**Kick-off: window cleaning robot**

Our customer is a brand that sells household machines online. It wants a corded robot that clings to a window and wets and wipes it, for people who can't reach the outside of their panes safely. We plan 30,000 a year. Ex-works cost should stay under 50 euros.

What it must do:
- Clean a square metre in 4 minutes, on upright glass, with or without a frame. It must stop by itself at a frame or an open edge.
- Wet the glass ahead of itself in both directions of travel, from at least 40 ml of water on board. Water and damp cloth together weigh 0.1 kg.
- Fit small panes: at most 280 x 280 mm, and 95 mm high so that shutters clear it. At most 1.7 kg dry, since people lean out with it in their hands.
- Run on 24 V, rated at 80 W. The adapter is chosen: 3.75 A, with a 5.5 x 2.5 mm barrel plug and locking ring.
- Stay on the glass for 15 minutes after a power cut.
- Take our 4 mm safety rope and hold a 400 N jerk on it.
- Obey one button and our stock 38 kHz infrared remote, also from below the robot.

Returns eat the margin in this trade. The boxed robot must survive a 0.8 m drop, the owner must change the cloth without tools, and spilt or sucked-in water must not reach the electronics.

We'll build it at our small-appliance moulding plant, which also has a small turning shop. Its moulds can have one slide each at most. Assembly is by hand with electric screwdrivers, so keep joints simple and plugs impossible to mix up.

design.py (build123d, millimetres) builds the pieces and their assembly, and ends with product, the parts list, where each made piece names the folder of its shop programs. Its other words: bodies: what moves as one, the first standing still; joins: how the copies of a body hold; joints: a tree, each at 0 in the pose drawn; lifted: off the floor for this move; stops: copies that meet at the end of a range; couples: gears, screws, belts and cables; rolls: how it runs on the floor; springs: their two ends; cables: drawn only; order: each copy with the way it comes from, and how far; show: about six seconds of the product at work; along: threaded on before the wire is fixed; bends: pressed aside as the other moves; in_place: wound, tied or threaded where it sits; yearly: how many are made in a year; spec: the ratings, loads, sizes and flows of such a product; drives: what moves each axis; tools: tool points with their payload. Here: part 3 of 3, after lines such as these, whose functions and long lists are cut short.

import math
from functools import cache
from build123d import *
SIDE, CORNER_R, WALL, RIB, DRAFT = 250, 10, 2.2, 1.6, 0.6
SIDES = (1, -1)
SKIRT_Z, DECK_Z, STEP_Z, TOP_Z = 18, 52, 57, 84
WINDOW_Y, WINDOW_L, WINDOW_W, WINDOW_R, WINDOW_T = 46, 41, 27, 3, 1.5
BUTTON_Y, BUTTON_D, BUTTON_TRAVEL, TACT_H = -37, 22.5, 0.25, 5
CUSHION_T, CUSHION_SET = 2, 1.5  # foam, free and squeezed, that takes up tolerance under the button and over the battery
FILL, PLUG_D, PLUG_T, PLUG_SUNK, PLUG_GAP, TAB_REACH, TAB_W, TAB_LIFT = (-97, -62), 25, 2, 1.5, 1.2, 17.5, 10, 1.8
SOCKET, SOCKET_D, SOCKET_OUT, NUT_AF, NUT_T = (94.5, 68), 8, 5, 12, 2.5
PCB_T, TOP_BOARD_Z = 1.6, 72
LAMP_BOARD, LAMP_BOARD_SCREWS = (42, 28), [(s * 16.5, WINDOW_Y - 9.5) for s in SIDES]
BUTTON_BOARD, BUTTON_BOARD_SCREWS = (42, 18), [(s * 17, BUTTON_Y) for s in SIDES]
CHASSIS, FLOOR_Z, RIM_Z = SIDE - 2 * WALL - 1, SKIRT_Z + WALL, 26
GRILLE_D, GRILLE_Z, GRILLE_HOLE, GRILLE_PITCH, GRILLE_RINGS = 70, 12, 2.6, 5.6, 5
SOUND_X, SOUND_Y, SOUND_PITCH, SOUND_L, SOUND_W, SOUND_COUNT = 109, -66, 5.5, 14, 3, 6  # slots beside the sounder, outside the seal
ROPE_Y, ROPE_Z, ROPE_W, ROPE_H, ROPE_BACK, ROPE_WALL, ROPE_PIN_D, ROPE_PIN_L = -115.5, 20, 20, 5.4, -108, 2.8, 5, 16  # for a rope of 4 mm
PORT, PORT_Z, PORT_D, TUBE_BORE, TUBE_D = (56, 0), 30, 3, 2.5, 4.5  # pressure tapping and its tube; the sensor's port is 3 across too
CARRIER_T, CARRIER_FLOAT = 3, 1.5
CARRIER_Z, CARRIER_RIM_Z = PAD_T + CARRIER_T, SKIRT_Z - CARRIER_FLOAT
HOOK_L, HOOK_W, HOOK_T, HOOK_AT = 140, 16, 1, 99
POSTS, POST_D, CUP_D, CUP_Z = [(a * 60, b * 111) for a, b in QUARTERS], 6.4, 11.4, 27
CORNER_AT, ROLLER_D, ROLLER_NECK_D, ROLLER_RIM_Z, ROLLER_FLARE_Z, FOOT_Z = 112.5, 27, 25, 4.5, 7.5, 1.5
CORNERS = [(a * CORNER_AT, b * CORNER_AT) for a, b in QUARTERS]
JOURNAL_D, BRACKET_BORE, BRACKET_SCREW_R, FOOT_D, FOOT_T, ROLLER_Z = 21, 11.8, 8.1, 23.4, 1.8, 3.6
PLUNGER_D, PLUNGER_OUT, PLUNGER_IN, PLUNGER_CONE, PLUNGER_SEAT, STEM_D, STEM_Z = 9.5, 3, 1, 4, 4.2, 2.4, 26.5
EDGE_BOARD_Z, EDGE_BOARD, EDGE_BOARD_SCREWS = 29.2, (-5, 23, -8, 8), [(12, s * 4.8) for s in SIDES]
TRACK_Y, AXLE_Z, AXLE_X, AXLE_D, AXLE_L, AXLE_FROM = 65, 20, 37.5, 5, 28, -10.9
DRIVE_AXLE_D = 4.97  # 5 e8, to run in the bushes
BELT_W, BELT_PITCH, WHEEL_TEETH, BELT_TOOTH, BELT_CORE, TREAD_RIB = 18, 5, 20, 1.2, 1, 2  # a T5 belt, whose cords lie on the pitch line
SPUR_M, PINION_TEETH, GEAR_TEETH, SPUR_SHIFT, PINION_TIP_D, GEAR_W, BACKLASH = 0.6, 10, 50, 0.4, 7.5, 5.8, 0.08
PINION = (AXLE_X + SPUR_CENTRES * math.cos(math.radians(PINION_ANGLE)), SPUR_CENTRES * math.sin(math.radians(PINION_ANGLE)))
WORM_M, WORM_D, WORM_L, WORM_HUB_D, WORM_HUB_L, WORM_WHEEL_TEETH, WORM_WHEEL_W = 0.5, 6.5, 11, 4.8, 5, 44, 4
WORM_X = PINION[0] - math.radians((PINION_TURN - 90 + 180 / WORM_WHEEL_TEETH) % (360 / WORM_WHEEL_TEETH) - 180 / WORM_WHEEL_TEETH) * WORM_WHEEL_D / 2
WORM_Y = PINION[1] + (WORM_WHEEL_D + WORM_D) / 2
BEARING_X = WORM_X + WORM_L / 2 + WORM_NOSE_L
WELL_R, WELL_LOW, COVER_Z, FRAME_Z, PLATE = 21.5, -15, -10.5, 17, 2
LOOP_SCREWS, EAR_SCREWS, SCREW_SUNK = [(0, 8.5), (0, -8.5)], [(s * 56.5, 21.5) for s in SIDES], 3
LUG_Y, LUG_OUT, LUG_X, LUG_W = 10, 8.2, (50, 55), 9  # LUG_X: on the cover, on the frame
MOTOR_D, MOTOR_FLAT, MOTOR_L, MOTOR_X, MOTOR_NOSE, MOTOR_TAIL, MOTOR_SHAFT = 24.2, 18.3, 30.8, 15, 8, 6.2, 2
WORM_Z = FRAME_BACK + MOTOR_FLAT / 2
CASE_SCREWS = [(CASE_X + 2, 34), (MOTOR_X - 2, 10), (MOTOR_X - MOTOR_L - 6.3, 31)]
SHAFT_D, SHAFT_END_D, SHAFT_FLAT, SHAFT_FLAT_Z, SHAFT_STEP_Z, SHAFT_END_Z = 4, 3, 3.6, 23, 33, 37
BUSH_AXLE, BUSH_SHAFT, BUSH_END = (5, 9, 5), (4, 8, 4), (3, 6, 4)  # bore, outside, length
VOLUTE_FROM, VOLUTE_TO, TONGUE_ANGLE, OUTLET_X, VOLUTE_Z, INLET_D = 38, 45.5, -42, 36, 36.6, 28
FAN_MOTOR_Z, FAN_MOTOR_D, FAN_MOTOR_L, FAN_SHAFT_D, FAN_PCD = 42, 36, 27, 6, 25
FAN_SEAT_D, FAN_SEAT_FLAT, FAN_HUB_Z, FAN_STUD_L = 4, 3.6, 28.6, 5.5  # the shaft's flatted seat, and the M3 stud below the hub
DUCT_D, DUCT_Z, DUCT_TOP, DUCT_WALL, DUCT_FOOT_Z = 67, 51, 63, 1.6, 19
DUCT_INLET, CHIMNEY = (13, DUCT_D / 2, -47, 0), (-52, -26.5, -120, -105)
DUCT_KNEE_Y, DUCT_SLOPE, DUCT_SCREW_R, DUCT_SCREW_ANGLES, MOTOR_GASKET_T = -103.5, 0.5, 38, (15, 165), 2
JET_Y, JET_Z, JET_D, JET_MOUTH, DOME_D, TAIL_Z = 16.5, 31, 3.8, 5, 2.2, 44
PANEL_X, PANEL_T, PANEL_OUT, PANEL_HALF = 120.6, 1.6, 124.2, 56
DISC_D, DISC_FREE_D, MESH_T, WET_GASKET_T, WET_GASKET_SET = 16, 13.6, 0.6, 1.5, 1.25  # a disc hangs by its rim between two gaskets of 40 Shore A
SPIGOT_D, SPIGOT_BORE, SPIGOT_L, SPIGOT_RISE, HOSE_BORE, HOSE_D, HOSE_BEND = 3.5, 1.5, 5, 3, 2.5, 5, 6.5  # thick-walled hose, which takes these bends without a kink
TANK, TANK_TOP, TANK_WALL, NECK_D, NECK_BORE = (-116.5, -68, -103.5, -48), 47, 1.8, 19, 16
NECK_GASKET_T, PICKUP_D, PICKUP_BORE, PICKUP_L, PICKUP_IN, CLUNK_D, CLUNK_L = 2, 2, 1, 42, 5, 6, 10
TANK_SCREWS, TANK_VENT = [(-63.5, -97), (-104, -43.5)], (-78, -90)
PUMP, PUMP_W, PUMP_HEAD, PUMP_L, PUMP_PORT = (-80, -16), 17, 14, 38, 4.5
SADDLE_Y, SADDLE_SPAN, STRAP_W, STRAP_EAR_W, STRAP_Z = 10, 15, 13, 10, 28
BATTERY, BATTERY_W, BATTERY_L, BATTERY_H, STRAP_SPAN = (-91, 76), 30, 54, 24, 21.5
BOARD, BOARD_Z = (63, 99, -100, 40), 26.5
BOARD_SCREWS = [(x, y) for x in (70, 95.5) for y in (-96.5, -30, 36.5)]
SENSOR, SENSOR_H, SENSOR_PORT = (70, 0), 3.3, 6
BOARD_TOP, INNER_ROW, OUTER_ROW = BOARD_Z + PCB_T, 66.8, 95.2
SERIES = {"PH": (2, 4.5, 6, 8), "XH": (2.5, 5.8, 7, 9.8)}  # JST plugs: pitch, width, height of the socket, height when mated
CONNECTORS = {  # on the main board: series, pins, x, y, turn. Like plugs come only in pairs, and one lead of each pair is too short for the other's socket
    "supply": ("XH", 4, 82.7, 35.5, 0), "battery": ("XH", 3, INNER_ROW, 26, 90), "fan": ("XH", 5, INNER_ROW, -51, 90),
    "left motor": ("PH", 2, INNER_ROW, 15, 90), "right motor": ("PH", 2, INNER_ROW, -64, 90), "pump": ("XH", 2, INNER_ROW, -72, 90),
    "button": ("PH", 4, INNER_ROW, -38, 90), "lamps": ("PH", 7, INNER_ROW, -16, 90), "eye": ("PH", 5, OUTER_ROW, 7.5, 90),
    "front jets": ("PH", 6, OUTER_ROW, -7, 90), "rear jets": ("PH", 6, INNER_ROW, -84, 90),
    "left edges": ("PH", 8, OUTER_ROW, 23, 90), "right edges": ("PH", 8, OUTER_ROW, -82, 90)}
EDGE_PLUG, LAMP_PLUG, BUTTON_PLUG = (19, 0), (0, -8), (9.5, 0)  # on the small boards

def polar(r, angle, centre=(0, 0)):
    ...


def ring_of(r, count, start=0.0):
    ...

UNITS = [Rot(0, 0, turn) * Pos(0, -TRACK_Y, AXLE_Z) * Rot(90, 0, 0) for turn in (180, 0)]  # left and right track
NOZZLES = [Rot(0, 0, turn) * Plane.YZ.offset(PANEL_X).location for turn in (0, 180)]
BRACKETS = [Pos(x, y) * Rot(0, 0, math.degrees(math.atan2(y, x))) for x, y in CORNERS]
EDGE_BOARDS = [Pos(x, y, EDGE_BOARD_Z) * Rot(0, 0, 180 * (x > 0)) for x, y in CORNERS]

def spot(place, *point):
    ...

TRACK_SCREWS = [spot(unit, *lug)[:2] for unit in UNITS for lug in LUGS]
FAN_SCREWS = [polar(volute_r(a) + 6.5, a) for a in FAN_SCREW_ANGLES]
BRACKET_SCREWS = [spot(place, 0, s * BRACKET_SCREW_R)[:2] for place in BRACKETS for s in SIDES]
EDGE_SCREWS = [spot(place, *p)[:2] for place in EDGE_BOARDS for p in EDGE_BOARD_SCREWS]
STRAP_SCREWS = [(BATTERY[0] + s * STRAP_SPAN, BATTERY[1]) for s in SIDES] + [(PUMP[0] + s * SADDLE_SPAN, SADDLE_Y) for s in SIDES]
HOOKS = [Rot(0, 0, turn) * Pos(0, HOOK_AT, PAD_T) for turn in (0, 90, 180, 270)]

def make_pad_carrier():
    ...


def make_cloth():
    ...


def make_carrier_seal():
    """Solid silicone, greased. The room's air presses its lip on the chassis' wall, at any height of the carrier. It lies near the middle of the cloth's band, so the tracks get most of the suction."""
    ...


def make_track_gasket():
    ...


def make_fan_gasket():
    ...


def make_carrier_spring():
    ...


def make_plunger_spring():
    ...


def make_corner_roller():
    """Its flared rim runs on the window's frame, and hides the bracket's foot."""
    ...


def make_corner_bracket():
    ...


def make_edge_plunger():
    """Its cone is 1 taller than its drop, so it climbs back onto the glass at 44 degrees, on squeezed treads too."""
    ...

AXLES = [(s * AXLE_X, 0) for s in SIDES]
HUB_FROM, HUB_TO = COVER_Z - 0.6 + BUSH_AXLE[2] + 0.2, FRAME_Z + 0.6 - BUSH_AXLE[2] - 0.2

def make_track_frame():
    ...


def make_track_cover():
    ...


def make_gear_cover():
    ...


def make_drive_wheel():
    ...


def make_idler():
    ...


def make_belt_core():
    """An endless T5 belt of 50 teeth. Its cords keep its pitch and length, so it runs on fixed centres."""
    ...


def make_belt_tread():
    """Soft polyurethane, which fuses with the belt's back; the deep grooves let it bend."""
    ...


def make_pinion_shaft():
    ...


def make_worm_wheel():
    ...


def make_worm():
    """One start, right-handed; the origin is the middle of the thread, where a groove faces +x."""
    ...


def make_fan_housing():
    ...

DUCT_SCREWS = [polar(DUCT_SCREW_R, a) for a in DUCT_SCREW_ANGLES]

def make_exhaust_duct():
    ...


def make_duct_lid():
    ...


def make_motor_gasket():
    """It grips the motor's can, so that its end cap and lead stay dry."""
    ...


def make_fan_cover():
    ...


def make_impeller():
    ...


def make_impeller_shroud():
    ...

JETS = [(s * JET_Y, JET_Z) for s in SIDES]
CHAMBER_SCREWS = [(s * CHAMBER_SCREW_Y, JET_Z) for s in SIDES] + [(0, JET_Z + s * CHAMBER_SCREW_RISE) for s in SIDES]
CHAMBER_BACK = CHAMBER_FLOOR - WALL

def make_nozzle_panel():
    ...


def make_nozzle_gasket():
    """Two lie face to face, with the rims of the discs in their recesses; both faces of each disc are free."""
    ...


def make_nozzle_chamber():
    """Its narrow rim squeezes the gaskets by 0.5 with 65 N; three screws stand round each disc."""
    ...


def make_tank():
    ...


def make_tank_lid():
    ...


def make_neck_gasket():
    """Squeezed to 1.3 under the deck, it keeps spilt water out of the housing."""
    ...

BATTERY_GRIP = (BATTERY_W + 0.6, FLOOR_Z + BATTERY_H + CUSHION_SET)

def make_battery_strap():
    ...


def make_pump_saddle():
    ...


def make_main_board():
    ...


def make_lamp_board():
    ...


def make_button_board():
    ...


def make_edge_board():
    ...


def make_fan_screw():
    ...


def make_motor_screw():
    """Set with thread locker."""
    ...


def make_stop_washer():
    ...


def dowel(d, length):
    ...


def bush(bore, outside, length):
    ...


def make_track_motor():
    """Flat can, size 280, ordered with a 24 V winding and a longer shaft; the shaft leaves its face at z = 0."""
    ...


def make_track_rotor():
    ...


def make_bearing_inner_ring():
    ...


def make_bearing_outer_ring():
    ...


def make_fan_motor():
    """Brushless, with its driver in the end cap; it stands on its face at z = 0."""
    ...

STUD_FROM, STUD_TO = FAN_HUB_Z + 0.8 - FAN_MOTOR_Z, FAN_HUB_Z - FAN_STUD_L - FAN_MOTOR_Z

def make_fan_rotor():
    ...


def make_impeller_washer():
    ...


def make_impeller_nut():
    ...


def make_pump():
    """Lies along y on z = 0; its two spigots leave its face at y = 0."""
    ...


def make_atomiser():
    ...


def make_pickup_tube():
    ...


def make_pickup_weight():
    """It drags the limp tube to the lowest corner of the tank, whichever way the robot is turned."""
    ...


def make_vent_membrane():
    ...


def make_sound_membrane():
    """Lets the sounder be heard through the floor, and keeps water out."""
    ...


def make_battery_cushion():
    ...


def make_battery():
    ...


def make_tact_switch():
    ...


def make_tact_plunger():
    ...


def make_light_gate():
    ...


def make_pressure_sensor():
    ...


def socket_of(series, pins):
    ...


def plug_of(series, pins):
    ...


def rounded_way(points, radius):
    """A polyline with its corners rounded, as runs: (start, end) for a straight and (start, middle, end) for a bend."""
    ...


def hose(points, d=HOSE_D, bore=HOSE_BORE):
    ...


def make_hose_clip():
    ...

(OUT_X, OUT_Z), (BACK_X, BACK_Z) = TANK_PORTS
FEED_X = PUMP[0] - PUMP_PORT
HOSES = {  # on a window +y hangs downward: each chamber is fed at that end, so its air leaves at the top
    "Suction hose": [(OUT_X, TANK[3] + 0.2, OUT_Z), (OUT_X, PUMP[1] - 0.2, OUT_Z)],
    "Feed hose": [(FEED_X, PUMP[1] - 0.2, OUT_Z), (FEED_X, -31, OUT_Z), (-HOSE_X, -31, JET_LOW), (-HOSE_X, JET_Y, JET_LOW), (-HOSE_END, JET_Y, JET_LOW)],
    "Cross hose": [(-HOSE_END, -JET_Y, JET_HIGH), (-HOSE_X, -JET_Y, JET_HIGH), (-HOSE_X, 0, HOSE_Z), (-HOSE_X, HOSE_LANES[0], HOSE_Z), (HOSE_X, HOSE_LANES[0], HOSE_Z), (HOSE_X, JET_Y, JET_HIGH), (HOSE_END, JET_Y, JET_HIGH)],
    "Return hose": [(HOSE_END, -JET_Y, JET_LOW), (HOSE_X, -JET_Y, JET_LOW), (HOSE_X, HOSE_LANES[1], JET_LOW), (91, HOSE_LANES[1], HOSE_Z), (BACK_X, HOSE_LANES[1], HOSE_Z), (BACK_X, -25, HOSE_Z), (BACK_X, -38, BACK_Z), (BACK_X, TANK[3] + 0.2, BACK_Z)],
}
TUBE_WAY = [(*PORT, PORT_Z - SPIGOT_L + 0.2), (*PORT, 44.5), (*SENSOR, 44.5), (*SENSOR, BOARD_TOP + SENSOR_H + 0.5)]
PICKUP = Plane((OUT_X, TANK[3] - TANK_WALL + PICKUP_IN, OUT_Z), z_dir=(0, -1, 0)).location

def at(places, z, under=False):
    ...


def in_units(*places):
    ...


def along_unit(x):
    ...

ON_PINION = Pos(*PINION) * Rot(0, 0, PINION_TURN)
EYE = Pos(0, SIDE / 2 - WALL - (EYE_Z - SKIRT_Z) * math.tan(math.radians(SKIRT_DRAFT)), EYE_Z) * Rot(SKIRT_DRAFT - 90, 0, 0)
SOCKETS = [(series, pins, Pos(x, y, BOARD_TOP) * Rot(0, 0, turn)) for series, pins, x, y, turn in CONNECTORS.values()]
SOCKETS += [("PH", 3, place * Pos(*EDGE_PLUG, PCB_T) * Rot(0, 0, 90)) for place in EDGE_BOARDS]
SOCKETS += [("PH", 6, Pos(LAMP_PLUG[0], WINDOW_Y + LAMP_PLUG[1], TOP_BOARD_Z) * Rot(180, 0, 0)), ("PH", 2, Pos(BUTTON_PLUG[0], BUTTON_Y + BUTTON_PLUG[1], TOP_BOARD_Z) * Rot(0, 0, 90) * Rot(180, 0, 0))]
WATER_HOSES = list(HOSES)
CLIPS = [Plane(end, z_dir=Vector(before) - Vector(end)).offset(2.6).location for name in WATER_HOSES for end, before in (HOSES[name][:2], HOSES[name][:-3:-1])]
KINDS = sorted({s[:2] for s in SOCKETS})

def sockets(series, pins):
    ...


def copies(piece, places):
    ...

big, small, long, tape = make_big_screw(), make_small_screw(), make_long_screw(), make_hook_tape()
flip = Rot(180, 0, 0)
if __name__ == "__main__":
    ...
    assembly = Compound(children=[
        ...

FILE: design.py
        make_pad_carrier(),  # Pad carrier-1
        make_cloth(),  # Cloth-1
        *copies(tape, [place * Pos(0, 0, HOOK_T / 2) for place in HOOKS]),  # Hook tape
        *copies(tape, HOOKS),  # Loop tape
        make_carrier_seal(),  # Carrier seal-1
        *copies(make_carrier_spring(), at(POSTS, CARRIER_Z)),  # Carrier spring
        *copies(make_stop_washer(), at(POSTS, CUP_Z + CARRIER_FLOAT)),  # Stop washer
        *copies(big, at(POSTS, CUP_Z + CARRIER_FLOAT + 0.8)),  # Stop screw
        *copies(make_corner_bracket(), BRACKETS),  # Corner bracket
        *copies(make_corner_roller(), BRACKETS),  # Corner roller
        *copies(make_edge_plunger(), at(CORNERS, 0)),  # Edge plunger
        *copies(make_plunger_spring(), at(CORNERS, PLUNGER_SEAT)),  # Plunger spring
        *copies(long, at(BRACKET_SCREWS, FLOOR_Z)),  # Bracket screw
        *copies(make_edge_board(), EDGE_BOARDS),  # Edge board
        *copies(make_light_gate(), EDGE_BOARDS),  # Light gate
        *copies(small, at(EDGE_SCREWS, EDGE_BOARD_Z + PCB_T)),  # Edge board screw
        *copies(make_track_gasket(), [Pos(0, 0, FLOOR_Z) * Rot(0, 0, turn) for turn in (0, 180)]),  # Track gasket
        *copies(make_track_frame(), UNITS),  # Track frame
        *copies(make_track_cover(), UNITS),  # Track cover
        *copies(make_gear_cover(), UNITS),  # Gear cover
        *copies(make_drive_wheel(), in_units(Pos(*AXLES[0]))),  # Drive wheel
        *copies(make_idler(), in_units(Pos(*AXLES[1]))),  # Idler
        *copies(dowel(DRIVE_AXLE_D, AXLE_L), in_units(Pos(*AXLES[0], AXLE_FROM))),  # Drive axle
        *copies(dowel(AXLE_D, AXLE_L), in_units(Pos(*AXLES[1], AXLE_FROM))),  # Idler pin
        *copies(bush(*BUSH_AXLE), in_units(Pos(*AXLES[0], HUB_TO + 0.2), Pos(*AXLES[0], HUB_FROM - 0.2) * flip)),  # Axle bush
        *copies(bush(*BUSH_SHAFT), in_units(Pos(*PINION, FRAME_Z))),  # Shaft bush
        *copies(bush(*BUSH_END), in_units(Pos(*PINION, SHAFT_STEP_Z + 0.2))),  # End bush
        *copies(make_belt_core(), UNITS),  # Belt core
        *copies(make_belt_tread(), UNITS),  # Belt tread
        *copies(make_pinion_shaft(), in_units(ON_PINION)),  # Pinion shaft
        *copies(make_worm_wheel(), in_units(ON_PINION * Pos(0, 0, WORM_Z))),  # Worm wheel
        *copies(make_worm(), in_units(along_unit(WORM_X))),  # Worm
        *copies(make_track_motor(), in_units(along_unit(MOTOR_X))),  # Track motor
        *copies(make_track_rotor(), in_units(along_unit(MOTOR_X))),  # Track rotor
        *copies(make_bearing_inner_ring(), in_units(along_unit(BEARING_X))),  # Bearing inner ring
        *copies(make_bearing_outer_ring(), in_units(along_unit(BEARING_X))),  # Bearing outer ring
        *copies(long, in_units(*at(EAR_SCREWS, COVER_Z - PLATE, True), *at(LOOP_SCREWS, COVER_Z - PLATE + SCREW_SUNK, True))),  # Track cover screw
        *copies(long, in_units(*at(CASE_SCREWS, WORM_Z + PLATE))),  # Gear cover screw
        *copies(big, at(TRACK_SCREWS, AXLE_Z + LUG_Y + PLATE + 0.05)),  # Track screw
        Pos(0, 0, FLOOR_Z) * make_fan_gasket(),  # Fan gasket-1
        Pos(SOUND_X, SOUND_Y - (SOUND_COUNT - 1) * SOUND_PITCH / 2, FLOOR_Z) * make_sound_membrane(),  # Sound membrane-1
        make_fan_housing(),  # Fan housing-1
        make_fan_cover(),  # Fan cover-1
        make_impeller(),  # Impeller-1
        make_impeller_shroud(),  # Impeller shroud-1
        Pos(0, 0, FAN_MOTOR_Z) * make_fan_motor(),  # Fan motor-1
        Pos(0, 0, FAN_MOTOR_Z) * make_fan_rotor(),  # Fan rotor-1
        Pos(0, 0, FAN_HUB_Z - 0.5) * make_impeller_washer(),  # Impeller washer-1
        Pos(0, 0, FAN_HUB_Z - 0.5) * flip * make_impeller_nut(),  # Impeller nut-1
        *copies(make_motor_screw(), at(ring_of(FAN_PCD / 2, 3), FAN_MOTOR_Z - PLATE, True)),  # Fan motor screw
        *copies(make_fan_screw(), at(FAN_SCREWS, VOLUTE_Z + PLATE)),  # Fan screw
        make_exhaust_duct(),  # Exhaust duct-1
        make_duct_lid(),  # Duct lid-1
        Pos(0, 0, DUCT_TOP - MOTOR_GASKET_T) * make_motor_gasket(),  # Motor gasket-1
        *copies(long, at(DUCT_SCREWS, DUCT_Z)),  # Duct screw
        *copies(make_nozzle_panel(), NOZZLES),  # Nozzle panel
        *copies(make_atomiser(), [place * Pos(*jet, -WET_GASKET_SET - MESH_T / 2) for place in NOZZLES for jet in JETS]),  # Atomiser
        *copies(make_nozzle_gasket(), [place * Pos(0, 0, -WET_GASKET_SET) * Rot(0, turn, 0) for place in NOZZLES for turn in (0, 180)]),  # Nozzle gasket
        *copies(make_nozzle_chamber(), NOZZLES),  # Nozzle chamber
        *copies(small, [place * p for place in NOZZLES for p in at(CHAMBER_SCREWS, CHAMBER_BACK, True)]),  # Chamber screw
        make_tank(),  # Tank-1
        make_tank_lid(),  # Tank lid-1
        Pos(*TANK_VENT, TANK_TOP) * make_vent_membrane(),  # Vent membrane-1
        Pos(*FILL, TANK_TOP) * make_neck_gasket(),  # Neck gasket-1
        PICKUP * make_pickup_tube(),  # Pickup tube-1
        PICKUP * Pos(0, 0, PICKUP_L) * make_pickup_weight(),  # Pickup weight-1
        *copies(big, at(TANK_SCREWS, TANK_TOP)),  # Tank screw
        Pos(*PUMP, FLOOR_Z) * make_pump(),  # Pump-1
        Pos(PUMP[0], SADDLE_Y) * make_pump_saddle(),  # Pump saddle-1
        hose(HOSES["Suction hose"]),  # Suction hose-1
        hose(HOSES["Feed hose"]),  # Feed hose-1
        hose(HOSES["Cross hose"]),  # Cross hose-1
        hose(HOSES["Return hose"]),  # Return hose-1
        hose(TUBE_WAY, TUBE_D, TUBE_BORE),  # Pressure tube-1
        *copies(make_hose_clip(), CLIPS),  # Hose clip
        Pos(*BATTERY, FLOOR_Z) * make_battery(),  # Battery-1
        Pos(*BATTERY) * make_battery_strap(),  # Battery strap-1
        Pos(*BATTERY, BATTERY_GRIP[1] - CUSHION_T) * make_battery_cushion(),  # Battery cushion-1
        *copies(small, at(STRAP_SCREWS, STRAP_Z + PLATE)),  # Strap screw
        Pos(0, 0, BOARD_Z) * make_main_board(),  # Main board-1
        Pos(*SENSOR, BOARD_TOP) * make_pressure_sensor(),  # Pressure sensor-1
        *copies(small, at(BOARD_SCREWS, BOARD_TOP)),  # Main board screw
        Pos(0, WINDOW_Y, TOP_BOARD_Z) * make_lamp_board(),  # Lamp board-1
        Pos(0, BUTTON_Y, TOP_BOARD_Z) * make_button_board(),  # Button board-1
        Pos(0, BUTTON_Y, TOP_BOARD_Z + PCB_T) * make_tact_switch(),  # Tact switch-1
        Pos(0, BUTTON_Y, TOP_BOARD_Z + PCB_T) * make_tact_plunger(),  # Tact plunger-1
        *copies(small, at(LAMP_BOARD_SCREWS + BUTTON_BOARD_SCREWS, TOP_BOARD_Z, True)),  # Top board screw
        *copies(socket_of("PH", 2), sockets("PH", 2)),  # Socket PH2
        *copies(socket_of("PH", 3), sockets("PH", 3)),  # Socket PH3
        *copies(socket_of("PH", 4), sockets("PH", 4)),  # Socket PH4
        *copies(socket_of("PH", 5), sockets("PH", 5)),  # Socket PH5
        *copies(socket_of("PH", 6), sockets("PH", 6)),  # Socket PH6
        *copies(socket_of("PH", 7), sockets("PH", 7)),  # Socket PH7
        *copies(socket_of("PH", 8), sockets("PH", 8)),  # Socket PH8
        *copies(socket_of("XH", 2), sockets("XH", 2)),  # Socket XH2
        *copies(socket_of("XH", 3), sockets("XH", 3)),  # Socket XH3
        *copies(socket_of("XH", 4), sockets("XH", 4)),  # Socket XH4
        *copies(socket_of("XH", 5), sockets("XH", 5)),  # Socket XH5
        *copies(plug_of("PH", 2), sockets("PH", 2)),  # Plug PH2
        *copies(plug_of("PH", 3), sockets("PH", 3)),  # Plug PH3
        *copies(plug_of("PH", 4), sockets("PH", 4)),  # Plug PH4
        *copies(plug_of("PH", 5), sockets("PH", 5)),  # Plug PH5
        *copies(plug_of("PH", 6), sockets("PH", 6)),  # Plug PH6
        *copies(plug_of("PH", 7), sockets("PH", 7)),  # Plug PH7
        *copies(plug_of("PH", 8), sockets("PH", 8)),  # Plug PH8
        *copies(plug_of("XH", 2), sockets("XH", 2)),  # Plug XH2
        *copies(plug_of("XH", 3), sockets("XH", 3)),  # Plug XH3
        *copies(plug_of("XH", 4), sockets("XH", 4)),  # Plug XH4
        *copies(plug_of("XH", 5), sockets("XH", 5)),  # Plug XH5
    ])


# ---------------------------------------------------------------- the product
def made(name, material, finish, **more):
    return {name: {"folder": name.lower().replace(" ", "_"), "material": material, "finish": finish, **more}}


def bought(name, what, material=None, finish=None, grams=None, **more):
    return {name: {"bought": what, **({"material": material, "finish": finish, "grams": grams} if material else {}), **more}}


def hose_piece(bore, d, way):
    length = round(sum(math.dist(a, b) for a, b in zip(way, way[1:])))
    return {"bought": f"silicone hose {bore} x {d}, {length} long", "material": "silicone", "finish": "#dfe8ea rubber", "flexible": True, "tube": d}


def some(name, first, last=None):
    """Copies 1 to first, or first to last."""
    return [f"{name}-{k}" for k in (range(first, last + 1) if last else range(1, first + 1))]


def put(names, way=None, travel=40):
    return {"put": [names] if isinstance(names, str) else names, **({"from": list(way), "travel": travel} if way else {})}


def group(name, *steps):
    return {"group": name, "steps": list(steps)}


UP, DOWN = (0, 0, 1), (0, 0, -1)
BLACK, DARK, NATURAL = "#1c1c1f plastic", "#38383d plastic", "#ecebe4 plastic"
MATES = [f"{series}{pins}-{sum(s[:2] == (series, pins) for s in SOCKETS[: k + 1])}" for k, (series, pins, _) in enumerate(SOCKETS)]
MAIN_MATES, EDGE_MATES, (LAMP_MATE, BUTTON_MATE) = MATES[: len(CONNECTORS)], MATES[len(CONNECTORS) : -2], MATES[-2:]
TRACKS = {1: "left", 2: "right"}
TRACK_MOTOR = "brushed DC motor FK-280 with varistor and long knurled shaft, 24 V 3.3 W, 6000 rpm, 5.3 mN m"
FAN_MOTOR = "brushless fan motor 36 x 27 for damp air, stainless shaft, sealed ball bearings, wound for 20000 rpm at 17 V, built-in driver that holds the set speed, 12-24 V 60 W, 22 mN m"
TAPE, TACT, BEARING = "hook-and-loop tape 16 x 140", "tactile switch 6 x 6 x 5, surface mount, 3.5 N", "miniature ball bearing 692ZZ, 2 x 6 x 3"
TRACK_RATIO = GEAR_TEETH / PINION_TEETH * WORM_WHEEL_TEETH


def track_steps(n):
    out, side = (0, SIDES[n - 1], 0), TRACKS[n]
    inward, front = tuple(-v for v in out), (-SIDES[n - 1], 0, 0)
    return [
        group(f"{side} wheel", put(f"Drive wheel-{n}"), put(f"Drive axle-{n}", out)),
        group(f"{side} belt", put(f"Belt core-{n}"), put(f"Belt tread-{n}", inward)),
        group(f"{side} cover", put(f"Track cover-{n}"), put(f"Axle bush-{2 * n}", out)),
        group(f"{side} motor", put([f"Track motor-{n}", f"Track rotor-{n}"]), put(f"Worm-{n}", front), put([f"Bearing inner ring-{n}", f"Bearing outer ring-{n}"], front)),
        group(f"{side} gear cover", put(f"Gear cover-{n}"), put(f"End bush-{n}", inward)),
        group(f"{side} track", put(f"Track frame-{n}"), put([f"Axle bush-{2 * n - 1}", f"Shaft bush-{n}", f"Idler pin-{n}"], inward), put(f"Pinion shaft-{n}", inward, 60),
              put(f"Worm wheel-{n}", out),  # pressed on while the well is open and an anvil reaches the pinion's end
              put(f"@{side} wheel", inward), put(f"Idler-{n}", inward), put(f"@{side} belt", inward), put(f"@{side} cover", inward), put(some("Track cover screw", 4 * n - 3, 4 * n), inward, 15),
              put(f"@{side} motor", out), put(f"@{side} gear cover", out), put(some("Gear cover screw", 3 * n - 2, 3 * n), out, 20))]


def nozzle_steps(n):
    inward = (-SIDES[n - 1], 0, 0)
    return group(f"nozzle {n}", put(f"Nozzle panel-{n}"), put(f"Nozzle gasket-{2 * n - 1}", inward), put(some("Atomiser", 2 * n - 1, 2 * n), inward), put(f"Nozzle gasket-{2 * n}", inward),
                 put(f"Nozzle chamber-{n}", inward), put(some("Chamber screw", 4 * n - 3, 4 * n), inward, 15))


def lead(plug, d, colours, height, *way, pin=0.0):
    """A bundle with a core of each colour: from a plug on the main board straight up to that height, then along the way."""
    series, _, x, y, turn = CONNECTORS[plug]
    x, y = polar(pin, turn, (x, y))
    colours = colours.split()
    ring = d / 2 / math.sin(math.pi / len(colours)) if colours[1:] else 0
    straights = rounded_way([(x, y, BOARD_TOP + SERIES[series][3]), (x, y, height), *way], 3.2 * (d + 2 * ring))[::2]
    headings = [(end - start).normalized() for start, end in straights]
    cores = []
    for colour, place in zip(colours, ring_of(ring, len(colours), turn)):
        aside, through = Vector(*place), []
        for straight, before, heading in zip(straights, [headings[0], *headings], headings):
            aside -= (before + heading) * (aside.dot(heading) / (1 + before.dot(heading)))  # it keeps its place in the bundle round the bend
            through += [["body", list(p + aside), list(heading)] for p in straight]
        cores.append({"d": d, "finish": f"{colour} plastic", "through": through})
    return cores


def down_to_edge_board(k, height):
    x, y, z = spot(EDGE_BOARDS[k], *EDGE_PLUG, PCB_T + SERIES["PH"][3])
    return (x, y, height), (x, y, z)


def to_socket(pin, tag):
    x, back, far, low = CONNECTORS["supply"][2] + pin, SOCKET[0] + tag, 95 - pin, 26
    return (x, 56, 42.5), (x - 6, 56, low), (x - 6, far, low), (back, far, low), (back, SOCKET[1], low), (back, SOCKET[1], DECK_Z - 15)


def to_jet(x_side, y_side):
    return (x_side * (PANEL_X - 11), y_side * JET_Y, TAIL_Z), (x_side * (PANEL_X - WET_GASKET_SET - MESH_T / 2), y_side * JET_Y, TAIL_Z)


TAG_X, TAG_Y, TAG_Z = MOTOR_L + 4 - MOTOR_X, TRACK_Y + WORM_Z, AXLE_Z + WORM_Y
POLES, TOP_PLUG_Z = ((1, "red"), (-1, "black")), TOP_BOARD_Z - SERIES["PH"][3]

product = {
    "name": "Window cleaning robot",
    "yearly": 30000,
    "pieces": {
        **made("Top shell", "ABS", "#f3f3f8 plastic"), **made("Grip", "ABS", "#2c2c31 plastic"), **made("Window", "PC", "#0c0c0e plastic"), **made("Light guide", "PC", "#6b6c72 plastic"),
        **made("Button", "PC", "#0c0c0e plastic"), **made("Fill plug", "silicone", "black rubber"), **made("Eye lens", "PC", "#0c0c0e plastic"),
        **made("Chassis", "ABS", BLACK), **made("Pad carrier", "ABS", DARK), **made("Cloth", "fabric", "#d8bd1c fabric"), **made("Carrier seal", "silicone", "black rubber"),
        **made("Carrier spring", "stainless steel 304", "stainless steel"), **made("Plunger spring", "stainless steel 304", "stainless steel"),
        **made("Corner bracket", "ABS", DARK), **made("Corner roller", "acetal (POM)", DARK), **made("Edge plunger", "acetal (POM)", BLACK),
        **made("Track frame", "PC-ABS", DARK), **made("Track cover", "PC-ABS", DARK), **made("Gear cover", "PC-ABS", DARK), **made("Track gasket", "foam", "black foam"),
        **made("Drive wheel", "acetal (POM)", NATURAL), **made("Idler", "acetal (POM)", NATURAL), **made("Worm wheel", "acetal (POM)", NATURAL),
        **made("Pinion shaft", "stainless steel 303", "stainless steel"), **made("Worm", "brass C360", "brass"), **made("Belt tread", "TPU", "dark grey rubber"),
        **made("Fan housing", "ABS", DARK), **made("Fan cover", "PA6-GF30", DARK), **made("Impeller", "PA6-GF30", NATURAL), **made("Impeller shroud", "PA6-GF30", NATURAL), **made("Fan gasket", "foam", "black foam"),
        **made("Exhaust duct", "ABS", DARK), **made("Duct lid", "ABS", DARK), **made("Motor gasket", "foam", "black foam"), **made("Neck gasket", "foam", "black foam"),
        **made("Nozzle panel", "ABS", DARK), **made("Nozzle chamber", "ABS", NATURAL), **made("Nozzle gasket", "silicone", "white rubber"),
        **made("Tank", "ABS", NATURAL), **made("Tank lid", "ABS", NATURAL), **made("Pump saddle", "TPE", "black rubber"), **made("Battery strap", "ABS", DARK),
        **made("Main board", "FR4", "green"), **made("Lamp board", "FR4", "green"), **made("Button board", "FR4", "green"), **made("Edge board", "FR4", "green"),
        **bought("Track motor", TRACK_MOTOR, "steel", "zinc steel", 30), **bought("Track rotor", TRACK_MOTOR, "steel", "steel", 14),
        **bought("Bearing inner ring", BEARING, "bearing steel", "steel", 0.1), **bought("Bearing outer ring", BEARING, "bearing steel", "steel", 0.28),
        **bought("Belt core", f"timing belt T5, {BELT_W} wide, endless, 250 long, 50 teeth, polyurethane with aramid cords", "TPU", "#d9d6cc plastic", 8, flexible=True),
        **bought("Drive axle", f"ground shaft {AXLE_D} e8 x {AXLE_L}, stainless", "stainless steel 303", "stainless steel", 4.3),
        **bought("Fan motor", FAN_MOTOR, "galvanised steel", "zinc steel", 115, threads=[{"male": False, "d": 3, "pitch": 0.5, "from": [*p, 0], "to": [*p, 5]} for p in ring_of(FAN_PCD / 2, 3)]),
        **bought("Fan rotor", FAN_MOTOR, "stainless steel", "stainless steel", 22, threads=[{"male": True, "d": 3, "pitch": 0.5, "from": [0, 0, STUD_FROM], "to": [0, 0, STUD_TO]}]),
        **bought("Impeller washer", "ISO7089 M3"), **bought("Impeller nut", "ISO10511 M3"),
        **bought("Pump", "diaphragm water pump 030, 5 V 0.8 W, 80 ml/min", "ABS", NATURAL, 16), **bought("Atomiser", "piezo mesh atomiser disc 16 mm, 108 kHz, 1.5 W", "stainless steel", "stainless steel", 0.8),
        **bought("Vent membrane", "self-adhesive vent patch 8 mm, water-repellent polyester mesh", "PET", "white plastic", 0.02),
        **bought("Sound membrane", "self-adhesive vent patch 18 x 34.5, water-repellent polyester mesh", "PET", "white plastic", 0.2),
        **bought("Button cover", "button cover 31 mm, polyurethane film 0.4 with a raised middle and a self-adhesive rim", "TPU", "black rubber", 0.4),
        **bought("Button cushion", "self-adhesive foam dot 3 x 2", "foam", "black foam", 0.01), **bought("Battery cushion", "self-adhesive foam pad 24 x 10 x 2", "foam", "black foam", 0.05),
        **bought("Hose clip", "spring wire ring clip for 5 mm hose, wire 0.8", "stainless steel", "stainless steel", 0.08),
        **bought("Battery", "lithium polymer pack 4S, 14.8 V 650 mAh, with protection board and thermistor", "lithium cells", "#2a5db0 plastic", 78),
        **bought("Power socket", "DC barrel socket 5.5 x 2.5, threaded M8, 24 V 5 A", "brass", "nickel", 5, threads=[{"male": True, "d": SOCKET_D, "pitch": 0.75, "from": [0, 0, -WALL], "to": [0, 0, SOCKET_OUT]}]),
        **bought("Socket nut", "panel nut M8 x 0.75, 12 across flats", "brass", "nickel", 1.5, threads=[{"male": False, "d": SOCKET_D, "pitch": 0.75, "from": [0, 0, 0], "to": [0, 0, NUT_T]}]),
        **bought("Eye receiver", "infrared receiver module 38 kHz, 3.3 V, with lead", "epoxy", BLACK, 0.6), **bought("Light gate", "slotted photo interrupter, 3 mm gap, 20 mA", "PC", BLACK, 0.1),
        **bought("Pressure sensor", "pressure sensor XGZP6859D, -10 to 0 kPa, 3.3 V", "PPS", BLACK, 0.4), **bought("Tact switch", TACT, "pa6", BLACK, 0.25), **bought("Tact plunger", TACT, "pom", "grey plastic", 0.03),
        **bought("Hook tape", TAPE, "fabric", "black fabric", 0.7), **bought("Loop tape", TAPE, "fabric", "white fabric", 0.6),
        **{name: {"bought": f"ISO2338 {d}x{length}", "material": "stainless steel 303", "finish": "stainless steel"}
           for name, d, length in (("Rope pin", ROPE_PIN_D, ROPE_PIN_L), ("Idler pin", AXLE_D, AXLE_L))},
        **{k: v for name, size, grams in (("Axle bush", BUSH_AXLE, 1.5), ("Shaft bush", BUSH_SHAFT, 1), ("End bush", BUSH_END, 0.6))
           for k, v in bought(name, "sintered bronze bush {} x {} x {}".format(*size), "sintered bronze SINT-A50, oil-soaked", "bronze, brass-coloured", grams).items()},
        **bought("Stop washer", "large washer ISO7093 M3, 9 x 0.8", "steel", "zinc steel", 0.35), **bought("Fan screw", "TAPPING 2.9x13"), **bought("Fan motor screw", "ISO7045 M3x6"),
        **{f"{name} screw": {"bought": "TAPPING 2.9x9.5"} for name in ("Shell", "Grip", "Stop", "Track", "Tank")},
        **{f"{name} screw": {"bought": "TAPPING 2.2x6.5"} for name in ("Edge board", "Chamber", "Strap", "Main board", "Top board")},
        **{f"{name} screw": {"bought": "TAPPING 2.2x9.5"} for name in ("Bracket", "Track cover", "Gear cover", "Duct")},
        **{name: hose_piece(HOSE_BORE, HOSE_D, way) for name, way in HOSES.items()},
        "Pressure tube": hose_piece(TUBE_BORE, TUBE_D, TUBE_WAY), "Pickup tube": hose_piece(PICKUP_BORE, PICKUP_D, [(0,), (PICKUP_L,)]),
        **bought("Pickup weight", f"tank pick-up weight (clunk) {CLUNK_D} x {CLUNK_L} with barb, stainless", "stainless steel", "stainless steel", 2.1),
        **{f"{part} {series}{pins}": {"bought": f"JST {series} {what}, {pins} pins, {3 if series == 'XH' else 2} A", "material": "PA6", "finish": NATURAL, "grams": 0.08 * pins}
           for series, pins in KINDS for part, what in (("Socket", "board socket"), ("Plug", "crimp plug"))},
    },
    "bodies": {
        "body": ["Chassis-1"],
        "carrier": ["Pad carrier-1", "Cloth-1", "Carrier seal-1", *some("Hook tape", 4), *some("Loop tape", 4), *some("Stop washer", 4), *some("Stop screw", 4)],
        "fan": ["Fan rotor-1", "Impeller-1", "Impeller shroud-1", "Impeller washer-1", "Impeller nut-1"],
        "button": ["Button-1", "Button cushion-1", "Tact plunger-1"],  # the cushion gives a further 0.6 before the switch clicks
        **{f"{side} {body}": [f"{piece}-{n}" for piece in pieces] for n, side in TRACKS.items()
           for body, pieces in (("wheel", ("Drive wheel", "Drive axle")), ("idler", ("Idler",)), ("pinion", ("Pinion shaft", "Worm wheel")), ("rotor", ("Track rotor", "Worm", "Bearing inner ring")))},
        **{f"{body} {n}": [f"{piece}-{n}"] for n in range(1, 5) for body, piece in (("roller", "Corner roller"), ("plunger", "Edge plunger"))},
    },

    "joins": [
        ["Window-1", "Top shell-1", "glue"], ["Light guide-1", "Window-1", "glue"], ["Eye lens-1", "Top shell-1", "glue"], ["Eye receiver-1", "Eye lens-1", "glue"],
        ["Fill plug-1", "Tank lid-1", "press"], ["Tank lid-1", "Tank-1", "weld"], ["Vent membrane-1", "Tank lid-1", "glue"],
        ["Neck gasket-1", "Tank lid-1", "glue"], ["Pickup tube-1", "Tank-1", "press"], ["Pickup weight-1", "Pickup tube-1", "press"], ["Rope pin-1", "Chassis-1", "press"],
        ["Carrier seal-1", "Pad carrier-1", "press"], ["Fan gasket-1", "Chassis-1", "glue"], ["Impeller shroud-1", "Impeller-1", "weld"], ["Duct lid-1", "Exhaust duct-1", "weld"], ["Motor gasket-1", "Duct lid-1", "glue"],
        ["Sound membrane-1", "Chassis-1", "glue"], ["Button cover-1", "Top shell-1", "glue"],
        ["Button cushion-1", "Button-1", "glue"], ["Battery cushion-1", "Battery strap-1", "glue"], ["Pressure sensor-1", "Main board-1", "solder"], ["Tact switch-1", "Button board-1", "solder"],
        *[[f"Socket {mate}", board, "solder"] for mate, board in zip(MATES, ["Main board-1"] * len(MAIN_MATES) + some("Edge board", 4) + ["Lamp board-1", "Button board-1"])],
        *[[f"Plug {mate}", f"Socket {mate}", "press"] for mate in MATES],  # contact springs and a detent hold them
        *[join for n in range(1, 5) for join in (
            [f"Hook tape-{n}", "Pad carrier-1", "glue"], [f"Light gate-{n}", f"Edge board-{n}", "solder"],
            [f"Loop tape-{n}", "Cloth-1", "glue"])],  # laminated and sewn round its edge
        *[join for n in TRACKS for join in (
            [f"Track gasket-{n}", "Chassis-1", "glue"], [f"Belt tread-{n}", f"Belt core-{n}", "overmould"], [f"Drive axle-{n}", f"Drive wheel-{n}", "press"],
            [f"Axle bush-{2 * n - 1}", f"Track frame-{n}", "press"], [f"Axle bush-{2 * n}", f"Track cover-{n}", "press"], [f"Shaft bush-{n}", f"Track frame-{n}", "press"], [f"End bush-{n}", f"Gear cover-{n}", "press"],
            [f"Worm wheel-{n}", f"Pinion shaft-{n}", "press"], [f"Worm-{n}", f"Track rotor-{n}", "press"], [f"Bearing inner ring-{n}", f"Track rotor-{n}", "press"])],
        *[[f"{name}-1", end, "press"] for name, ends in zip([*HOSES, "Pressure tube"], (("Tank-1", "Pump-1"), ("Pump-1", "Nozzle chamber-2"), ("Nozzle chamber-2", "Nozzle chamber-1"), ("Nozzle chamber-1", "Tank-1"), ("Chassis-1", "Pressure sensor-1"))) for end in ends],
        *[[f"Hose clip-{k + 1}", f"{WATER_HOSES[k // 2]}-1", "clamp"] for k in range(len(CLIPS))],
    ],
    "joints": [
        *[{"name": f"{side} {name}", "type": "hinge", "on": "body", "moves": f"{side} {body}", "at": spot(UNITS[n - 1], *point), "axis": axis} for n, side in TRACKS.items() for name, body, point, axis in (
            ("track", "wheel", (*AXLES[0], 0), (0, 1, 0)), ("idler", "idler", (*AXLES[1], 0), (0, 1, 0)), ("pinion", "pinion", (*PINION, WORM_Z), (0, 1, 0)), ("rotor", "rotor", (WORM_X, WORM_Y, WORM_Z), (-1, 0, 0)))],
        {"name": "fan", "type": "hinge", "on": "body", "moves": "fan", "at": (0, 0, FAN_MOTOR_Z), "axis": UP},
        {"name": "carrier", "type": "slide", "on": "body", "moves": "carrier", "at": (0, 0, CARRIER_Z), "axis": UP, "range": [-CARRIER_FLOAT, CARRIER_FLOAT], "lifted": True},
        {"name": "button", "type": "slide", "on": "body", "moves": "button", "at": (0, BUTTON_Y, TOP_Z), "axis": DOWN, "range": [0, BUTTON_TRAVEL]},
        *[{"name": f"roller {n}", "type": "hinge", "on": "body", "moves": f"roller {n}", "at": (*p, ROLLER_Z), "axis": UP} for n, p in enumerate(CORNERS, 1)],
        *[{"name": f"plunger {n}", "type": "slide", "on": "body", "moves": f"plunger {n}", "at": (*p, 0), "axis": UP, "range": [-PLUNGER_OUT, PLUNGER_IN], "lifted": True} for n, p in enumerate(CORNERS, 1)],
    ],
    "stops": [
        {"joint": "carrier", "at": -CARRIER_FLOAT, "between": ["Stop washer-1", "Chassis-1"]}, {"joint": "carrier", "at": CARRIER_FLOAT, "between": ["Pad carrier-1", "Chassis-1"]},
        {"joint": "button", "at": 0, "between": ["Button-1", "Top shell-1"]}, {"joint": "button", "at": BUTTON_TRAVEL, "between": ["Tact plunger-1", "Tact switch-1"]},
        *[{"joint": f"plunger {n}", "at": end, "between": [f"Edge plunger-{n}", other]} for n in range(1, 5) for end, other in ((-PLUNGER_OUT, f"Corner bracket-{n}"), (PLUNGER_IN, "Chassis-1"))],
    ],
    "couples": [couple for n, side in TRACKS.items() for couple in (
        {"follows": f"{side} idler", "drive": f"{side} track", "between": [f"Idler-{n}", f"Drive wheel-{n}"], "belt": f"Belt core-{n}"},
        {"follows": f"{side} pinion", "drive": f"{side} track", "ratio": -GEAR_TEETH / PINION_TEETH, "between": [f"Pinion shaft-{n}", f"Drive wheel-{n}"]},
        {"follows": f"{side} rotor", "drive": f"{side} pinion", "ratio": WORM_WHEEL_TEETH, "between": [f"Worm-{n}", f"Worm wheel-{n}"]})],
    "rolls": {"along": [1, 0, 0], "wheels": [[f"{side} track", f"Drive wheel-{n}"] for n, side in TRACKS.items()]},  # it runs on the belts round these wheels, 100 mm a turn, and steers by their difference
    "bends": [["Carrier seal-1", "Chassis-1"]],
    "springs": [
        *[{"copy": f"Carrier spring-{n}", "from": ["carrier", (*p, CARRIER_Z)], "to": ["body", (*p, CUP_Z - PLATE)]} for n, p in enumerate(POSTS, 1)],
        *[{"copy": f"Plunger spring-{n}", "from": [f"plunger {n}", (*p, PLUNGER_SEAT)], "to": ["body", (*p, SKIRT_Z)]} for n, p in enumerate(CORNERS, 1)],
    ],
    "drives": [
        # 5.3 mN m (9 at the bridge's limit of 0.33 A) through 220 to 1, at 41%: the worm, packed with PTFE grease, 47%; spur stage and bushes 95% each; ball bearing 97%
        *[{"joint": f"{side} track", "by": [f"Track motor-{n}", f"Track rotor-{n}"], "rated": 0.47, "peak": 0.8, "speed": round(6000 * 6 / TRACK_RATIO)} for n, side in TRACKS.items()],
        # 46 W at the shaft of 60 W in; the driver limits the supply to 2.8 A. The wheel gives 3.7 kPa, of which grille and duct take 0.7 at 4 l/s. That air keeps the can 55 K over the room
        {"joint": "fan", "by": ["Fan motor-1", "Fan rotor-1"], "rated": 0.022, "peak": 0.025, "speed": 20000 * 6},
    ],
    "tools": [{"on": "Cloth-1", "at": [0, 0, 0], "payload_kg": 0.1}],
    # Rails
    #   +24V   adapter, 3.75 A, through the socket, "supply" and a 5 A fuse: track bridges (2 x 0.33 A at their limit), atomisers (0.15 A), charger (0.1 A) and VSYS; 3.5 A in all
    #   VSYS   +24V or the 14.8 V battery ("battery", with its thermistor; the controller switches it on and off), through two diodes: fan (2.5 A; 2.8 A as it starts, with the tracks still; 1.8 A on the battery) and the 5 V converter
    #   +5V    step-down converter, 1.5 A: pump, sounder, gate buffers, the fan's logic.  +3V3: linear regulator, 0.1 A: controller, sensors, lamps
    # Loads and sensors, each on the lead of that name
    #   "left motor", "right motor": a DRV8870 each; their current and the accelerometer tell a frame, and the gyro a turn. "fan": power, speed command and speed signal
    #   "pump": a low-side switch with its diode. "front jets", "rear jets": a 5 V gate buffer, a switch and a choke each, 77 V at 108 kHz. "left edges", "right edges": two light gates each
    #   "lamps": three lamps and the infrared receiver. "eye": the second receiver. "button": stops tracks and spray, and the fan goes on holding; held for 3 s it switches off
    # The leads to the shell are long enough that it lifts 60 mm before they are unplugged
    "cables": [core for bundle in (
        *[lead("supply", 1.2, colour, 42.5, *to_socket(pin, tag), pin=pin) for colour, pin, tag in (("red", -3.75, 2.6), ("red", -1.25, 1.4), ("black", 1.25, -1.4), ("black", 3.75, -2.6))],
        lead("battery", 1.2, "red white black", 46.6, (36, 38, 46.6), (-58, 38, 46.6), (-82, 36, 34), (-82, BATTERY[1] - BATTERY_L / 2, 34)),
        lead("fan", 1.1, "red black white blue yellow", 47.5, (*polar(63, -62), 47.5), (*polar(63, -62), 66.6), (*polar(FAN_MOTOR_D / 2 - 0.5, -62), 66.6)),
        *[lead("left motor", 1.2, colour, 41 + s, (63.5, 26, 41 + s), (63.5, 88, 41 + s), (52, TAG_Y, 41 + s), (TAG_X + 10, TAG_Y, TAG_Z + s * 9), (TAG_X, TAG_Y, TAG_Z + s * 9), pin=-s) for s, colour in POLES],
        lead("right motor", 1.2, "red", 46.2, (-15, -68, 46.2), (-15, -70, 62), (-24.2, -82, 62), (-24.2, -TAG_Y, TAG_Z + 9), (-TAG_X, -TAG_Y, TAG_Z + 9), pin=1),
        lead("right motor", 1.2, "black", 46.2, (-34, -70, 46.2), (-34, -80, 46.2), (-34, -TAG_Y, TAG_Z - 9), (-TAG_X, -TAG_Y, TAG_Z - 9), pin=-1),
        lead("pump", 1, "red black", 48, (-46, -54, 48), (-60, -36, 44), (-60, 31, 44), (PUMP[0], 31, 29), (PUMP[0], PUMP[1] + PUMP_L, 29)),
        lead("lamps", 0.8, "red black white orange green yellow", 45, (47, -14, 45), (42, 26, 54), (30, 72, 54), (LAMP_PLUG[0], 72, 54), (LAMP_PLUG[0], WINDOW_Y + LAMP_PLUG[1], 54), (LAMP_PLUG[0], WINDOW_Y + LAMP_PLUG[1], TOP_PLUG_Z)),
        lead("button", 0.9, "white black", 43, (43, -42, 43), (43, -42, 55.5), (36, -72, 55.5), (BUTTON_PLUG[0], -72, 55.5), (BUTTON_PLUG[0], BUTTON_Y, 55.5), (BUTTON_PLUG[0], BUTTON_Y, TOP_PLUG_Z)),
        lead("eye", 0.9, "red black white", 42.8, (74, 14, 42.8), (74, 60, 42.8), (66, 108, 45), (0, 108, 45), spot(EYE, 0, 0, -5.2)),
        lead("front jets", 0.8, "red black", TAIL_Z, *to_jet(1, 1), pin=4),
        lead("front jets", 0.8, "red black", TAIL_Z, *to_jet(1, -1), pin=-4),
        lead("rear jets", 0.8, "red black", 46.4, (60, -73, 46.4), (10, -62, 46.4), (-48, -60, 46.4), (-65, -36, 46.4), (-68, -18, 42), (-100, 6, 42), *to_jet(-1, 1), pin=4),
        lead("rear jets", 0.8, "red black", 46.4, (56, -80, 46.4), (-20, -74, 46.4), (-55, -72, 46.4), (-66, -50, 48.4), (-72, -26, 42), (-98, -16.5, 42), *to_jet(-1, -1), pin=-4),
        lead("left edges", 0.9, "red black yellow", 42.8, (77, 29, 42.8), (77, 60, 42.8), *down_to_edge_board(0, 45.5), pin=5),
        lead("left edges", 0.9, "red black yellow", 42.8, (71.5, 21, 42.8), (71.5, 58, 42.8), (60, 70, 46.5), (-64, 70, 46.5), (-68, 100, 46.5), *down_to_edge_board(1, 46.5), pin=-5),
        lead("right edges", 0.9, "red black yellow", 47.8, (60, -76, 47.8), (-55, -76, 47.8), (-55, -103, 46.5), (-84, -107, 46.5), *down_to_edge_board(2, 46.5), pin=-5),
        lead("right edges", 0.9, "red black yellow", 43, (106, -92, 45.5), *down_to_edge_board(3, 45.5), pin=5),
    ) for core in bundle],
    "order": [
        *track_steps(1), *track_steps(2), nozzle_steps(1), nozzle_steps(2),
        group("impeller", put("Impeller-1"), put("Impeller shroud-1", DOWN)),
        group("fan", put("Fan cover-1"), put(["Fan motor-1", "Fan rotor-1"], UP), put(some("Fan motor screw", 3), DOWN), put("@impeller", DOWN), put("Impeller washer-1", DOWN), put("Impeller nut-1", DOWN)),
        group("duct lid", put("Duct lid-1"), put("Motor gasket-1", DOWN)), group("duct", put("Exhaust duct-1"), put("@duct lid", UP)),
        *[group(f"corner {n}", put(f"Corner bracket-{n}"), put(f"Corner roller-{n}", UP), put(f"Edge plunger-{n}", UP), put(f"Plunger spring-{n}", UP)) for n in range(1, 5)],
        *[group(f"edge board {n}", put(f"Edge board-{n}"), put(f"Light gate-{n}", DOWN), put(f"Socket {mate}", UP)) for n, mate in enumerate(EDGE_MATES, 1)],
        group("carrier", put("Pad carrier-1"), put("Carrier seal-1", UP), put(some("Carrier spring", 4), UP)),
        group("strap", put("Battery strap-1"), put("Battery cushion-1", DOWN)),
        group("tank", put("Tank-1"), {"put": ["Pickup tube-1"], "path": [[0, -PICKUP_IN - 1, 0], [0, 0, 40]]}, {"put": ["Pickup weight-1"], "path": [[0, -3.5, 0], [0, 0, 40]]},
              put("Tank lid-1", UP), put(["Vent membrane-1", "Neck gasket-1"], UP), put("Suction hose-1", (0, 1, 0), 10), put("Pump-1", (0, 1, 0), 10)),
        group("main board", put("Main board-1"), put(["Pressure sensor-1", *[f"Socket {mate}" for mate in MAIN_MATES]], UP)),
        group("lamp board", put("Lamp board-1"), put(f"Socket {LAMP_MATE}", DOWN)),
        group("button board", put("Button board-1"), put(["Tact switch-1", "Tact plunger-1"], UP), put(f"Socket {BUTTON_MATE}", DOWN)),
        group("eye", put("Eye lens-1"), put("Eye receiver-1", (0, -1, 0))),
        group("shell", put("Top shell-1"), put(some("Grip", 2), DOWN, 80), put(some("Grip screw", 4), DOWN, 70), put("Window-1", UP), put(["Light guide-1", "Button-1"], DOWN, 80), put("Button cover-1", UP), put("Button cushion-1", DOWN, 80), put("@eye", (0, -1, 0), 15),
              put("@lamp board", DOWN, 70), put("@button board", DOWN, 70), put(some("Top board screw", 4), DOWN, 70), put([f"Plug {LAMP_MATE}", f"Plug {BUTTON_MATE}"], DOWN, 60), put("Power socket-1", DOWN, 50), put("Socket nut-1", UP)),
        # the hook tapes are stuck on the carrier first, and the cloth peels off them; each pair goes in as one unit
        group("cloth", put("Cloth-1"), *[put([f"Loop tape-{n}", f"Hook tape-{n}"], UP) for n in range(1, 5)]),
        put("Chassis-1"), put(["Fan gasket-1", *some("Track gasket", 2), "Sound membrane-1", "Rope pin-1"], UP),
        put("@left track", UP, 60), put("@right track", UP, 60), put(some("Track screw", 8), UP),
        put("Fan housing-1", UP), put("@fan", UP), put(some("Fan screw", 4), UP), put("@duct", UP, 60), put(some("Duct screw", 2), UP),
        *[put(f"@corner {n}", DOWN) for n in range(1, 5)], put(some("Bracket screw", 8), UP), *[put(f"@edge board {n}", UP) for n in range(1, 5)], put(some("Edge board screw", 8), UP),
        put("@carrier", DOWN), put(some("Stop washer", 4), UP), put(some("Stop screw", 4), UP),
        put("@nozzle 1", UP), put("@nozzle 2", UP), put("@tank", UP), put(some("Tank screw", 2), UP), put("Battery-1", UP), put("Pump saddle-1", UP), put("@strap", UP), put(some("Strap screw", 4), UP),
        put("@main board", UP), put(some("Main board screw", 6), UP), put([f"Plug {mate}" for mate in MAIN_MATES + EDGE_MATES], UP),
        *[{"put": [f"{name}-1"], "in_place": "threaded"} for name in [*WATER_HOSES[1:], "Pressure tube"]], {"put": some("Hose clip", len(CLIPS)), "in_place": "opened"},
        put("@shell", UP, 70), put(some("Shell screw", 8), DOWN, 50), put("@cloth", DOWN), put("Fill plug-1", UP),
    ],
    "show": [
        {"move": {"button": BUTTON_TRAVEL}, "seconds": 0.3},
        {"move": {"button": 0, "fan": 720}, "light": True, "seconds": 0.7},
        *[{"move": {"roll": run, "fan": turned, **{f"roller {n}": -round(math.degrees(2 * run / ROLLER_D)) for n in (3, 4)}}, "seconds": 2.5, "steady": True} for run, turned in ((112, 3600), (0, 6480))],
    ],
    "spec": {
        "size": [SIDE, SIDE, TOP_Z], "grams": 1500,
        "volts": 24, "watts": 80,
        "loads": [{"on": "Rope pin-1", "newtons": 400, "way": [0, -1, 0], "at": [0, ROPE_Y, ROPE_Z]}],  # a fall of 2 m into 4 m of safety rope
        "flows": [{"of": "air", "bar": 0.03, "in": [GRILLE_PITCH, 0, GRILLE_Z + 1], "out": [sum(CHIMNEY[:2]) / 2, sum(CHIMNEY[2:]) / 2, SKIRT_Z + 1]},
                  {"of": "water", "bar": 0.1, "in": [FEED_X, PUMP[1] - SPIGOT_L - 1, OUT_Z], "out": [BACK_X, TANK[3] - 1, BACK_Z]}],
    },
}
